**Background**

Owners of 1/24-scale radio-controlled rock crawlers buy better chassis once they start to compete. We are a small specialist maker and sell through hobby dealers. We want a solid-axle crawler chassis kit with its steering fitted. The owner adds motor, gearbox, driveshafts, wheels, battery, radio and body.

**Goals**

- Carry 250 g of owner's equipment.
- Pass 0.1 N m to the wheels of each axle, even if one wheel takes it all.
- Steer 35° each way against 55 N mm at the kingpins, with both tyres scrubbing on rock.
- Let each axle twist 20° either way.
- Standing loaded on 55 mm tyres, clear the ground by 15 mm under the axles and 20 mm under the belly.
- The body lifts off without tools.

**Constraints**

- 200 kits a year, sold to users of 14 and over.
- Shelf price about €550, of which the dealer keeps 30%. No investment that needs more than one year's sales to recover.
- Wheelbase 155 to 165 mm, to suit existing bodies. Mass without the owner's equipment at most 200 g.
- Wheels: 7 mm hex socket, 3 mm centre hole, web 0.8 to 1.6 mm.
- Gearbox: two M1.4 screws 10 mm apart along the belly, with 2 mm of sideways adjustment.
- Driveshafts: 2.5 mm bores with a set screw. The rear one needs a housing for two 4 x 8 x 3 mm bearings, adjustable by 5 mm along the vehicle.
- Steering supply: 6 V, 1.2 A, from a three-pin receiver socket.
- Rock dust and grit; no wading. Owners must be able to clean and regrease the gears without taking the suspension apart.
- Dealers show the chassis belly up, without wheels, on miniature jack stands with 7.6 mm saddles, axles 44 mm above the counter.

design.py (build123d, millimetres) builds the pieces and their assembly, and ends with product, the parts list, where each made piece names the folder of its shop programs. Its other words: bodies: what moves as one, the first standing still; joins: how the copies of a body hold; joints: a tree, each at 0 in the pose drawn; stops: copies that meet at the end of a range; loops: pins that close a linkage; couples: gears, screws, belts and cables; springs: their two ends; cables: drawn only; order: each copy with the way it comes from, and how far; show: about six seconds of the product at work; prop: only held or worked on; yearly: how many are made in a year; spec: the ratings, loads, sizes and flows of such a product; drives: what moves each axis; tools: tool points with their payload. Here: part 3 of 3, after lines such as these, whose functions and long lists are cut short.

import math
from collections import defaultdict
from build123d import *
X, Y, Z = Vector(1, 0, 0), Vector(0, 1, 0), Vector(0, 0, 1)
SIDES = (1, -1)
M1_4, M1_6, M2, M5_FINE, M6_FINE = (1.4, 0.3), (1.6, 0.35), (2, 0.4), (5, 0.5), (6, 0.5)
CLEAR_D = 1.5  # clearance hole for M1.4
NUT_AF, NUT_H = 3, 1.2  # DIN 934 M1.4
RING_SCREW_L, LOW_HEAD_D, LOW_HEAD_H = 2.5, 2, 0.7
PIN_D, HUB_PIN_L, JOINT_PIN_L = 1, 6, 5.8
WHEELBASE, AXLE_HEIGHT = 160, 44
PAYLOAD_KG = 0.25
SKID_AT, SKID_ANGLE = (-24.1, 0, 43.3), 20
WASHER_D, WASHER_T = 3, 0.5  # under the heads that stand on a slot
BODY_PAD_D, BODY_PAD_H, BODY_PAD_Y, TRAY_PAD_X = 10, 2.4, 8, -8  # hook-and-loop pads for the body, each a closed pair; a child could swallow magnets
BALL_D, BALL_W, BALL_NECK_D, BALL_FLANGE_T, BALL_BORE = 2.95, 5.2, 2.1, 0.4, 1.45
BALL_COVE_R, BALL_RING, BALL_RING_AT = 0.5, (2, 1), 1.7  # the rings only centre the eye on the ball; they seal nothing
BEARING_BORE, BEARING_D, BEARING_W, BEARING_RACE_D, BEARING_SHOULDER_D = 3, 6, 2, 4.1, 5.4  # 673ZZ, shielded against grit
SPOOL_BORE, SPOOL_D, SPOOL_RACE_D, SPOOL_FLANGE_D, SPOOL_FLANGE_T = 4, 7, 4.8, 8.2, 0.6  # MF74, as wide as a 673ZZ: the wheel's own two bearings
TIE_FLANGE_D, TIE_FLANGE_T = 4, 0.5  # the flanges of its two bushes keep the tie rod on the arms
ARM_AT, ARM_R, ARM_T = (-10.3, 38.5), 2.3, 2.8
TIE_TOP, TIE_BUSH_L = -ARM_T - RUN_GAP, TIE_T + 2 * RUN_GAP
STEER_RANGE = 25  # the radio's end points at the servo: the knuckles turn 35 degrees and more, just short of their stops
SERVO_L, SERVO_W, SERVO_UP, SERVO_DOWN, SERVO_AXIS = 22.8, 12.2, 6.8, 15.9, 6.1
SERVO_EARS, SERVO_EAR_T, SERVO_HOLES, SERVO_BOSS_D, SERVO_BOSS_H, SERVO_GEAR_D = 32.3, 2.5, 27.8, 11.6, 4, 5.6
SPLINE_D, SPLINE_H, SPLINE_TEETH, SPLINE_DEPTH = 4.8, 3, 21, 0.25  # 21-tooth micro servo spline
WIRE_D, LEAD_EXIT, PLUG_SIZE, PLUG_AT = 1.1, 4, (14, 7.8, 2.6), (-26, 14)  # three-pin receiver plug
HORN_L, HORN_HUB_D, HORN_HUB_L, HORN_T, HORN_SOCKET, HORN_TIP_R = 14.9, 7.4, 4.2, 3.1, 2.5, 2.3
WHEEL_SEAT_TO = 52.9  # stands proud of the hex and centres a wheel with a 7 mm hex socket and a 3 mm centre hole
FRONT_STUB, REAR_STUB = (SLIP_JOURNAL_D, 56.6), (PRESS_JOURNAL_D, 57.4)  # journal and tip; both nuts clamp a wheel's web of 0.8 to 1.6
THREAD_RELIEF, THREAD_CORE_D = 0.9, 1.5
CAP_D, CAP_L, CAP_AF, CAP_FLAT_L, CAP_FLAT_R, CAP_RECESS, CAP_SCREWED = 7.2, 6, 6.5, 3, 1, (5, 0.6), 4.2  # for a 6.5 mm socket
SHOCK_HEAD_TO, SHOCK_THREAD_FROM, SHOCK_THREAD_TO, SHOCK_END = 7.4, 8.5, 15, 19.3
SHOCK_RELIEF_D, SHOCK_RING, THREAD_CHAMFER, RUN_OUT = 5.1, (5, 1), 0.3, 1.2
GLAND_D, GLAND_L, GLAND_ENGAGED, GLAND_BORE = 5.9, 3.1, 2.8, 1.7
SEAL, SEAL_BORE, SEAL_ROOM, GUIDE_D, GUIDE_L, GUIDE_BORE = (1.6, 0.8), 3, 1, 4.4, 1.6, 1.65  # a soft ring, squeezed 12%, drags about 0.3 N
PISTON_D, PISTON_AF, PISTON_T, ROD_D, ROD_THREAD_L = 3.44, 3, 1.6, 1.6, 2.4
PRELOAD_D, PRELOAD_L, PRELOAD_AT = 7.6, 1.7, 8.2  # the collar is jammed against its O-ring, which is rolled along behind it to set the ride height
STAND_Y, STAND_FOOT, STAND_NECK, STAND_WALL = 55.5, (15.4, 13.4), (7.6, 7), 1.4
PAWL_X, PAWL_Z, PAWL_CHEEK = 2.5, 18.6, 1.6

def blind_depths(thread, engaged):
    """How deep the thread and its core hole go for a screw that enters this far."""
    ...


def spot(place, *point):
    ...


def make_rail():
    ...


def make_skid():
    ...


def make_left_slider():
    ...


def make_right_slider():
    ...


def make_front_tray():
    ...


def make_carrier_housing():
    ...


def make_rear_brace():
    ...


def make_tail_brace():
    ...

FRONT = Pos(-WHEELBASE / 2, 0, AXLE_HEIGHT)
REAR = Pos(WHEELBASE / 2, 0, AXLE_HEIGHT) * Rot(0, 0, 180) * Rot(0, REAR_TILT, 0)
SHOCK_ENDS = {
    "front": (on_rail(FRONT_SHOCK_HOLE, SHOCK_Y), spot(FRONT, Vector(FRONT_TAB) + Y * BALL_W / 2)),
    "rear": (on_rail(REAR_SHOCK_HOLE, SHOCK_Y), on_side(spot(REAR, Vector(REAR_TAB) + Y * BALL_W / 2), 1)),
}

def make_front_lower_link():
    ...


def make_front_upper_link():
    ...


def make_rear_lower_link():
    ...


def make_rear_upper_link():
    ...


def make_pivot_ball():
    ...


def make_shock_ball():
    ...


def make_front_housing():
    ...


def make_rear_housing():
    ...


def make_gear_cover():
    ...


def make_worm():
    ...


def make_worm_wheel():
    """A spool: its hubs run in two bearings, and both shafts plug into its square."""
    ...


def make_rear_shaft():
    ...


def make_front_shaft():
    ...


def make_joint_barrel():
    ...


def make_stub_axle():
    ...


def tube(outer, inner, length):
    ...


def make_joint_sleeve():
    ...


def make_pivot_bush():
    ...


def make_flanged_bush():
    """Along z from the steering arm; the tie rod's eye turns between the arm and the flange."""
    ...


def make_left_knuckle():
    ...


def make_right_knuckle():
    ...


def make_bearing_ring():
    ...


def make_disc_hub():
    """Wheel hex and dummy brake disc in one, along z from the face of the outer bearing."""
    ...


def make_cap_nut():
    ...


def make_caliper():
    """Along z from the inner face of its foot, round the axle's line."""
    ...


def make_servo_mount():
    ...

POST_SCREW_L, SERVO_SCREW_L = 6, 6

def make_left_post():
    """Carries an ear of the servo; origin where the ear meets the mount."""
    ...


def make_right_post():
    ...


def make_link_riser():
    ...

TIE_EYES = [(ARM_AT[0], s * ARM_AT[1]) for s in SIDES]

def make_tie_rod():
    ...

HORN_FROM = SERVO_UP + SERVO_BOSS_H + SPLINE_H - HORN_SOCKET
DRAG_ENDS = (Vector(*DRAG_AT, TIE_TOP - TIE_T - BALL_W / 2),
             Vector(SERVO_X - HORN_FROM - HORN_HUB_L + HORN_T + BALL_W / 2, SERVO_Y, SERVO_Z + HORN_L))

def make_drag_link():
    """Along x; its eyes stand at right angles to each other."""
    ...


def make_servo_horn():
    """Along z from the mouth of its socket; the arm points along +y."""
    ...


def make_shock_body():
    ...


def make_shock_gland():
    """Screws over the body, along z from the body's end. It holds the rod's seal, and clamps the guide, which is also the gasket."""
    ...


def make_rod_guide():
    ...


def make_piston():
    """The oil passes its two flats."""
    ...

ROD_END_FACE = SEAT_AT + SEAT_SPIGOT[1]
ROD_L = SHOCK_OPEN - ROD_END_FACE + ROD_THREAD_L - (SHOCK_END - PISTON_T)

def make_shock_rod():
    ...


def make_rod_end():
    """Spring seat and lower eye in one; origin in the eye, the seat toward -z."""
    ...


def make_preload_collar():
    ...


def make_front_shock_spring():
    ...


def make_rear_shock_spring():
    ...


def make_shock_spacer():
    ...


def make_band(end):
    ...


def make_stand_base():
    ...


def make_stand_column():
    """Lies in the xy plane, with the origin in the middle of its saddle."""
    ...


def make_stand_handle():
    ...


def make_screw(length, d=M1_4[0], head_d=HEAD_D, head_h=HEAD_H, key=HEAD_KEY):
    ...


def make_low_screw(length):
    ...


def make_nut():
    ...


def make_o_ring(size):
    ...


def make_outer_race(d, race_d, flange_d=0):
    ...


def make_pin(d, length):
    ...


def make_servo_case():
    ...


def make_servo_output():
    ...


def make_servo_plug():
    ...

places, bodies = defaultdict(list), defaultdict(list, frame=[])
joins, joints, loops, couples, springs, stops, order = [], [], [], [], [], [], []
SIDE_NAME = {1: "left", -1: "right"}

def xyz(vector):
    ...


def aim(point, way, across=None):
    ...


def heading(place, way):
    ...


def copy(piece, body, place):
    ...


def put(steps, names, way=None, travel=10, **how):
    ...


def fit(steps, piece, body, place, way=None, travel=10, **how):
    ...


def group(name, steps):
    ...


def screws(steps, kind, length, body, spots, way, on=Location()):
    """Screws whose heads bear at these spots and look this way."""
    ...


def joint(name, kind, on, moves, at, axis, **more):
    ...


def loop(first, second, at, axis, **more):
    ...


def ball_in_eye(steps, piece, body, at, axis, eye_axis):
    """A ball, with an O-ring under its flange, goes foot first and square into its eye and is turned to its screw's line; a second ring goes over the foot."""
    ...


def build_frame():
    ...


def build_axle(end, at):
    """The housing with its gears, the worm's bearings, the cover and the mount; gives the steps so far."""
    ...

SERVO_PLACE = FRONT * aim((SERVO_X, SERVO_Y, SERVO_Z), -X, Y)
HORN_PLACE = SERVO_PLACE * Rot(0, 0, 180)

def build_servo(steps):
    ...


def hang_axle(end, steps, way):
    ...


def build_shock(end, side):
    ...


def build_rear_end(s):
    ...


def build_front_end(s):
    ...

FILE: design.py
def build_steering():
    at_tie, at_horn = [spot(FRONT, p) for p in DRAG_ENDS]
    along, steps = (at_horn - at_tie).normalized(), []
    at = aim(at_tie, Z - along * along.Z, along)
    fit(steps, "Drag link", "drag link", at)
    ball_in_eye(steps, "Pivot ball", "tie rod", at_tie, -Z, heading(at, Z))
    ball_in_eye(steps, "Pivot ball", "horn", at_horn, X, heading(at, Y))
    fit(steps, "Servo horn", "horn", HORN_PLACE * Pos(0, 0, HORN_FROM), -X)
    screws(steps, "Screw", 8, "horn", [at_horn + X * BALL_W / 2], X)
    fit(steps, "Tie rod", "tie rod", FRONT, Z)
    screws(steps, "Screw", 8, "tie rod", [at_tie - Z * BALL_W / 2], -Z)
    put(order, group("steering links", steps), -X, 20)
    screws(order, "Servo screw", SERVO_SCREW_L, "horn", [(0, 0, HORN_FROM + HORN_HUB_L)], Z, HORN_PLACE)
    eyes = [spot(FRONT, *eye, -ARM_T) for eye in TIE_EYES]
    for s, eye in zip(SIDES, eyes):
        fit(order, "Flanged bush", f"{SIDE_NAME[s]} knuckle", aim(eye, -Z), -Z, 4)
        screws(order, "Screw", 6, f"{SIDE_NAME[s]} knuckle", [eye - Z * (TIE_BUSH_L + TIE_FLANGE_T)], -Z)
    joint("steering", "hinge", "front axle", "horn", HORN_PLACE.position, -X, range=[-STEER_RANGE, STEER_RANGE])
    joint("drag link", "ball", "horn", "drag link", at_horn, X)  # this joint and the next go as far as the knuckles let them, and have no range listed
    joint("tie rod", "hinge", "left knuckle", "tie rod", eyes[0], Z)
    loop("tie rod", "right knuckle", eyes[1], Z)
    loop("drag link", "tie rod", at_tie, Z, type="ball")


def build_stand(end, side):
    name = f"{SIDE_NAME[side]} {end} stand"
    at = Pos(WHEELBASE / 2 * (-1 if end == "front" else 1), side * STAND_Y, 0)
    parts = {"Stand base": at, "Stand column": at * Pos(0, 0, AXLE_HEIGHT) * Rot(90, 0, 0), "Stand handle": at * Pos(0, 0, PAWL_Z)}
    put(order, [copy(piece, name, place) for piece, place in parts.items()], side * Y, 20)
    joint(name, "slide", "frame", name, at.position, side * Y, range=[0, 20], loose=True)


build_frame()
front_steps = build_axle("front", FRONT)
build_servo(front_steps)
hang_axle("front", front_steps, -X)
hang_axle("rear", build_axle("rear", REAR), X)
for axle_end in SHOCK_ENDS:
    for vehicle_side in SIDES:
        build_shock(axle_end, vehicle_side)
for vehicle_side in SIDES:
    build_rear_end(vehicle_side)
    build_front_end(vehicle_side)
build_steering()
fit(order, "Servo plug", "frame", Pos(*PLUG_AT, 0) * Rot(0, 0, 90), Y, 30)
for axle_end in SHOCK_ENDS:
    for vehicle_side in SIDES:
        build_stand(axle_end, vehicle_side)


def copies(piece, solid):
    return [place * solid for place in places[piece]]


if __name__ == "__main__":
    assembly = Compound(children=[
        *copies("Skid", make_skid()),  # Skid
        *copies("Rail", make_rail()),  # Rail
        *copies("Left slider", make_left_slider()),  # Left slider
        *copies("Right slider", make_right_slider()),  # Right slider
        *copies("Front tray", make_front_tray()),  # Front tray
        *copies("Carrier housing", make_carrier_housing()),  # Carrier housing
        *copies("Rear brace", make_rear_brace()),  # Rear brace
        *copies("Tail brace", make_tail_brace()),  # Tail brace
        *copies("Front lower link", make_front_lower_link()),  # Front lower link
        *copies("Front upper link", make_front_upper_link()),  # Front upper link
        *copies("Rear lower link", make_rear_lower_link()),  # Rear lower link
        *copies("Rear upper link", make_rear_upper_link()),  # Rear upper link
        *copies("Pivot ball", make_pivot_ball()),  # Pivot ball
        *copies("Front housing", make_front_housing()),  # Front housing
        *copies("Rear housing", make_rear_housing()),  # Rear housing
        *copies("Gear cover", make_gear_cover()),  # Gear cover
        *copies("Worm", make_worm()),  # Worm
        *copies("Worm wheel", make_worm_wheel()),  # Worm wheel
        *copies("Rear shaft", make_rear_shaft()),  # Rear shaft
        *copies("Front shaft", make_front_shaft()),  # Front shaft
        *copies("Joint barrel", make_joint_barrel()),  # Joint barrel
        *copies("Joint sleeve", make_joint_sleeve()),  # Joint sleeve
        *copies("Stub axle", make_stub_axle()),  # Stub axle
        *copies("Left knuckle", make_left_knuckle()),  # Left knuckle
        *copies("Right knuckle", make_right_knuckle()),  # Right knuckle
        *copies("Pivot bush", make_pivot_bush()),  # Pivot bush
        *copies("Flanged bush", make_flanged_bush()),  # Flanged bush
        *copies("Bearing ring", make_bearing_ring()),  # Bearing ring
        *copies("Disc hub", make_disc_hub()),  # Disc hub
        *copies("Caliper", make_caliper()),  # Caliper
        *copies("Cap nut", make_cap_nut()),  # Cap nut
        *copies("Link riser", make_link_riser()),  # Link riser
        *copies("Servo mount", make_servo_mount()),  # Servo mount
        *copies("Left post", make_left_post()),  # Left post
        *copies("Right post", make_right_post()),  # Right post
        *copies("Servo horn", make_servo_horn()),  # Servo horn
        *copies("Drag link", make_drag_link()),  # Drag link
        *copies("Tie rod", make_tie_rod()),  # Tie rod
        *copies("Shock body", make_shock_body()),  # Shock body
        *copies("Preload collar", make_preload_collar()),  # Preload collar
        *copies("Shock gland", make_shock_gland()),  # Shock gland
        *copies("Rod guide", make_rod_guide()),  # Rod guide
        *copies("Piston", make_piston()),  # Piston
        *copies("Shock rod", make_shock_rod()),  # Shock rod
        *copies("Rod end", make_rod_end()),  # Rod end
        *copies("Front shock spring", make_front_shock_spring()),  # Front shock spring
        *copies("Rear shock spring", make_rear_shock_spring()),  # Rear shock spring
        *copies("Shock ball", make_shock_ball()),  # Shock ball
        *copies("Shock spacer", make_shock_spacer()),  # Shock spacer
        *copies("Stand base", make_stand_base()),  # Stand base
        *copies("Stand column", make_stand_column()),  # Stand column
        *copies("Stand handle", make_stand_handle()),  # Stand handle
        *copies("Servo case", make_servo_case()),  # Servo case
        *copies("Servo output", make_servo_output()),  # Servo output
        *copies("Servo plug", make_servo_plug()),  # Servo plug
        *copies("Bearing outer race", make_outer_race(BEARING_D, BEARING_RACE_D)),  # Bearing outer race
        *copies("Bearing inner race", tube(BEARING_RACE_D, BEARING_BORE, BEARING_W)),  # Bearing inner race
        *copies("Spool bearing outer race", make_outer_race(SPOOL_D, SPOOL_RACE_D, SPOOL_FLANGE_D)),  # Spool bearing outer race
        *copies("Spool bearing inner race", tube(SPOOL_RACE_D, SPOOL_BORE, BEARING_W)),  # Spool bearing inner race
        *copies("Body pad", make_pin(BODY_PAD_D, BODY_PAD_H)),  # Body pad
        *copies("Ball ring", make_o_ring(BALL_RING)),  # Ball ring
        *copies("Collar ring", make_o_ring(SHOCK_RING)),  # Collar ring
        *copies("Rod seal", make_o_ring(SEAL)),  # Rod seal
        *copies("Front band", make_band("front")),  # Front band
        *copies("Rear band", make_band("rear")),  # Rear band
        *copies("Hub pin", tube(PIN_D, 0.6 * PIN_D, HUB_PIN_L)),  # Hub pin
        *copies("Joint pin", make_pin(PIN_D, JOINT_PIN_L)),  # Joint pin
        *copies("Screw 4", make_screw(4)),  # Screw 4
        *copies("Screw 5", make_screw(5)),  # Screw 5
        *copies("Screw 6", make_screw(6)),  # Screw 6
        *copies("Screw 8", make_screw(8)),  # Screw 8
        *copies("Screw 10", make_screw(10)),  # Screw 10
        *copies("Frame screw 5", make_screw(5)),  # Frame screw 5
        *copies("Frame screw 10", make_screw(10)),  # Frame screw 10
        *copies("Servo screw 6", make_screw(SERVO_SCREW_L, M2[0], 3.8, 2, 1.5)),  # Servo screw 6
        *copies("Ring screw", make_low_screw(RING_SCREW_L)),  # Ring screw
        *copies("Nut", make_nut()),  # Nut
        *copies("Washer", tube(WASHER_D, CLEAR_D, WASHER_T)),  # Washer
    ])


def thread(size, start, end, male=True, forming=False, axis=Z):
    return {"male": male, "d": size[0], "pitch": -size[1] if forming else size[1], "from": xyz(axis * start), "to": xyz(axis * end)}


def made(names, material, finish, **more):
    return {name: {"folder": name.lower().replace(" ", "_"), "material": material, "finish": finish, **more} for name in names.split(", ")}


def cap_screw(length, forming=False):
    return {"bought": f"socket cap screw DIN 912 M1.4 x {length}", "material": "stainless steel 304", "finish": "stainless steel",
            "threads": [thread(M1_4, 0, -length, forming=forming)]}


def o_ring(size, grade=""):
    return {"bought": f"ORING {size[0]}x{size[1]}{grade}", "material": "rubber NBR", "finish": "black rubber"}


ALLOY, BLUE, BLACK, GREY = "aluminium 6061-T6", "#1420b4 plastic", "#141414 anodised aluminium", "#5c5a62 anodised aluminium"
SERVO = "micro steering servo, aluminium case, metal gears, 6 V, 1.2 A, 0.3 N m"

BALL_BEARING = {"bought": "ball bearing 673ZZ 3 x 6 x 2, shielded", "material": "bearing steel 100Cr6", "finish": "steel"}
SPOOL_BEARING = {**BALL_BEARING, "bought": "flanged ball bearing MF74 4 x 7 x 2"}
LEAD_WAY = [("front axle", (-66.3, 16, 22), (1, 0.2, 0.1)), ("frame", (-58, 14.5, 22), (1, -0.6, 0)), ("frame", (-48, 7, 22), (1, -0.4, 0)),
            ("frame", (-32, 5, 22), (1, 0, 0)), ("frame", (-27, 0, 22), (0, -1, 0)), ("frame", (-36, -2.5, 22), (-1, 0, 0)), ("frame", (-47, -5, 20), (-0.4, -1, -0.4)),
            ("frame", (-41, -7, 15), (1, 0.2, -0.6)), ("frame", (-28, -1, 5), (0.3, 1, -0.5))]


def lead(k, colour):
    """One of the servo's three cores, from its case to the plug."""
    start = spot(SERVO_PLACE, SERVO_AXIS - 1, k * WIRE_D, LEAD_EXIT - SERVO_DOWN)
    plug = Vector(PLUG_AT[0] + k * WIRE_D, PLUG_AT[1] - PLUG_SIZE[0] / 2, PLUG_SIZE[2] / 2)
    return {"d": WIRE_D, "finish": colour, "through": [["front axle", xyz(start), xyz(Y)],
            *[[body, xyz(Vector(point) - Z * k * WIRE_D), list(way)] for body, point, way in LEAD_WAY], ["frame", xyz(plug), xyz(Y)]]}


SHOCKS, STANDS = [[f"{side} {end} {part}" for end in SHOCK_ENDS for side in SIDE_NAME.values()] for part in ("shock", "stand")]


def suspension(*ways):
    """Each shock fully open (1), at rest (0) or closed (-1). From level to either stop, the front axle twists 16 degrees and the rear one 21."""
    travel = {entry["name"]: entry.get("range") for entry in joints}
    return {name: round(0.995 * travel[name][way > 0], 2) if way else 0 for name, way in zip(SHOCKS, ways)}


product = {
    "name": "Micro rock crawler chassis",
    "yearly": 200,
    "pieces": {
        **made("Rail", "aluminium 7075-T6", "aluminium"),
        **made("Skid, Left slider, Right slider, Front tray, Carrier housing, Rear brace, Tail brace", "PETG", BLUE),
        **made("Front lower link, Front upper link, Rear lower link, Rear upper link", "stainless steel 304", "stainless steel"),
        **made("Pivot ball", "brass C360", "nickel"),
        **made("Pivot bush, Flanged bush, Shock spacer", "stainless steel 303", "stainless steel"),
        **made("Front housing, Rear housing, Gear cover, Left knuckle, Right knuckle, Caliper, Link riser, Servo horn, Drag link, Tie rod", ALLOY, BLACK),
        **made("Servo mount, Left post, Right post, Disc hub", ALLOY, "aluminium"),
        **made("Front shaft, Joint barrel, Joint sleeve", "alloy steel 42CrMo4", "blackened steel"),  # all 42CrMo4 is bought hardened and tempered
        **made("Rear shaft", "alloy steel 42CrMo4", "blackened steel", threads=[thread(M2, WHEEL_SEAT_TO + THREAD_RELIEF, REAR_STUB[1], axis=Y)]),
        **made("Stub axle", "alloy steel 42CrMo4", "blackened steel", threads=[thread(M2, WHEEL_SEAT_TO + THREAD_RELIEF, FRONT_STUB[1], axis=Y)]),
        **made("Cap nut", ALLOY, BLACK, threads=[thread(M2, CAP_RECESS[1], blind_depths(M2, CAP_SCREWED)[0], male=False)]),
        **made("Worm, Worm wheel", "case-hardening steel 16MnCr5", "blackened steel"),
        **made("Bearing ring", "brass C260", "brass"),
        **made("Shock ball", "brass C360", "brass"),
        **made("Shock body", ALLOY, GREY, threads=[thread(M6_FINE, SHOCK_THREAD_FROM, SHOCK_THREAD_TO), thread(M5_FINE, SHOCK_THREAD_TO + RUN_OUT, SHOCK_END)]),
        **made("Preload collar", ALLOY, GREY, threads=[thread(M6_FINE, 0, PRELOAD_L, male=False)]),
        **made("Shock gland", ALLOY, GREY, threads=[thread(M5_FINE, -GLAND_ENGAGED, blind_depths(M5_FINE, 0)[0], male=False)]),
        **made("Rod end", ALLOY, GREY, threads=[thread(M1_6, -ROD_END_FACE, ROD_THREAD_L - ROD_END_FACE, male=False)]),
        **made("Piston", "brass C360", "brass", threads=[thread(M1_6, 0, PISTON_T, male=False)]),
        **made("Shock rod", "stainless steel 303", "stainless steel", threads=[thread(M1_6, 0, PISTON_T), thread(M1_6, ROD_L - ROD_THREAD_L, ROD_L)]),
        **made("Rod guide", "acetal (POM)", "white plastic"),
        **made("Front shock spring, Rear shock spring", "spring steel", "blackened steel"),
        **{f"Stand {part}": {"bought": "miniature jack stand, 1/24 scale", "material": "PLA", "finish": finish, "prop": True}
           for part, finish in (("base", "#1a1a18 plastic"), ("column", "white plastic"), ("handle", "#1a1a18 plastic"))},
        "Servo case": {"bought": SERVO, "material": "aluminium", "finish": "#1e9be0 anodised aluminium", "grams": 12.7},
        "Servo output": {"bought": SERVO, "material": "brass", "finish": "brass", "grams": 0.69,
                         "threads": [thread(M2, SERVO_UP + SERVO_BOSS_H - 2.5, SERVO_UP + SERVO_BOSS_H + SPLINE_H, male=False)]},
        "Servo plug": {"bought": "receiver plug, 3 pins at 2.54 mm, keyed, 6 V, 3 A", "material": "PA6", "finish": "black plastic", "grams": 0.4},
        "Bearing outer race": BALL_BEARING,
        "Bearing inner race": BALL_BEARING,
        "Spool bearing outer race": SPOOL_BEARING,
        "Spool bearing inner race": SPOOL_BEARING,
        "Body pad": {"bought": "thin hook-and-loop pad, self-adhesive, 10 mm across, closed pair 2.4 mm thick", "material": "PA6", "finish": "black plastic", "grams": 0.1},
        "Ball ring": o_ring(BALL_RING), "Collar ring": o_ring(SHOCK_RING), "Rod seal": o_ring(SEAL, ", soft, 50 Shore A"),
        **{f"{end} band": {"bought": "latex elastic ring 14 x 0.9, 0.55 N at 30 mm, 0.9 N at 42 mm", "material": "rubber NR", "finish": "black rubber"} for end in ("Front", "Rear")},
        "Hub pin": {"bought": "spring pin ISO 8752 1 x 6", "material": "spring steel", "finish": "steel"},
        "Joint pin": {"bought": "needle roller ISO 3096 1 x 5.8", "material": "bearing steel 100Cr6", "finish": "steel"},
        **{f"Screw {length}": cap_screw(length) for length in (4, 5, 6, 8, 10)},
        **{f"Frame screw {length}": cap_screw(length, forming=True) for length in (5, 10)},
        "Servo screw 6": {"bought": "ISO4762 M2x6", "finish": "blackened steel"},
        "Ring screw": {"bought": "spectacle screw M1.4 x 2.5, head 2, slotted, stainless", "material": "stainless steel 304", "finish": "stainless steel",
                       "threads": [thread(M1_4, 0, -RING_SCREW_L)]},
        "Nut": {"bought": "hexagon nut DIN 934 M1.4", "material": "stainless steel 304", "finish": "stainless steel", "threads": [thread(M1_4, 0, NUT_H, male=False)]},
        "Washer": {"bought": "shim washer 1.5 x 3 x 0.5", "material": "stainless steel 304", "finish": "stainless steel"},
    },
    "bodies": dict(bodies), "joins": joins, "joints": joints, "loops": loops, "couples": couples, "springs": springs, "stops": stops,
    "drives": [{"joint": "steering", "by": ["Servo case-1", "Servo output-1"], "rated": 0.1, "peak": 0.3, "speed": 600, "brake": False}],
    # Supply: one rail, 6 V and 1.2 A at stall, from the buyer's receiver through the keyed plug. The two black cores feed the servo's
    # own driver board, motor and potentiometer, and the white one carries the pulse. The kit has no motor, controller, battery or stop button.
    "cables": [lead(k, colour) for k, colour in ((-1, "white plastic"), (0, "black plastic"), (1, "black plastic"))],
    "order": order,
    "show": [
        {"move": dict.fromkeys(STANDS, 20), "seconds": 0.4},
        {"move": {"steering": STEER_RANGE, "front drive": 360, "rear drive": -360, **suspension(0, 0, 0, 0)}, "seconds": 0.9},
        {"move": {"steering": -STEER_RANGE, "front drive": 900, "rear drive": -900, **suspension(0, 0, 0, 0)}, "seconds": 1.3},
        {"move": {"steering": -STEER_RANGE, **suspension(1, -1, -1, 1)}, "seconds": 0.9},
        {"move": {"steering": STEER_RANGE, **suspension(-1, 1, 1, -1)}, "seconds": 1.3},
        {"move": {"steering": 0, **suspension(1, 1, 1, 1)}, "seconds": 0.8},
        {"move": suspension(0, 0, 0, 0), "seconds": 0.6},
        {"move": dict.fromkeys(STANDS, 0), "seconds": 0.4},
    ],
    "tools": [{"on": "Skid-1", "at": list(SKID_AT), "payload_kg": PAYLOAD_KG}],  # drive, battery, radio and body all count as on the skid
    "spec": {
        "grams": 175,
        "volts": 6,
        "work": [{"drive": "steering", "by": "motor", "out": "left kingpin", "travel": 70, "newtons": 55, "rated": 100}],  # N mm, with both tyres scrubbing on rock
        "loads": [{"joint": "steering", "newton_metres": 0.3}, *[{"joint": f"{end} wheels", "newton_metres": 0.1} for end in SHOCK_ENDS]],
    },
}
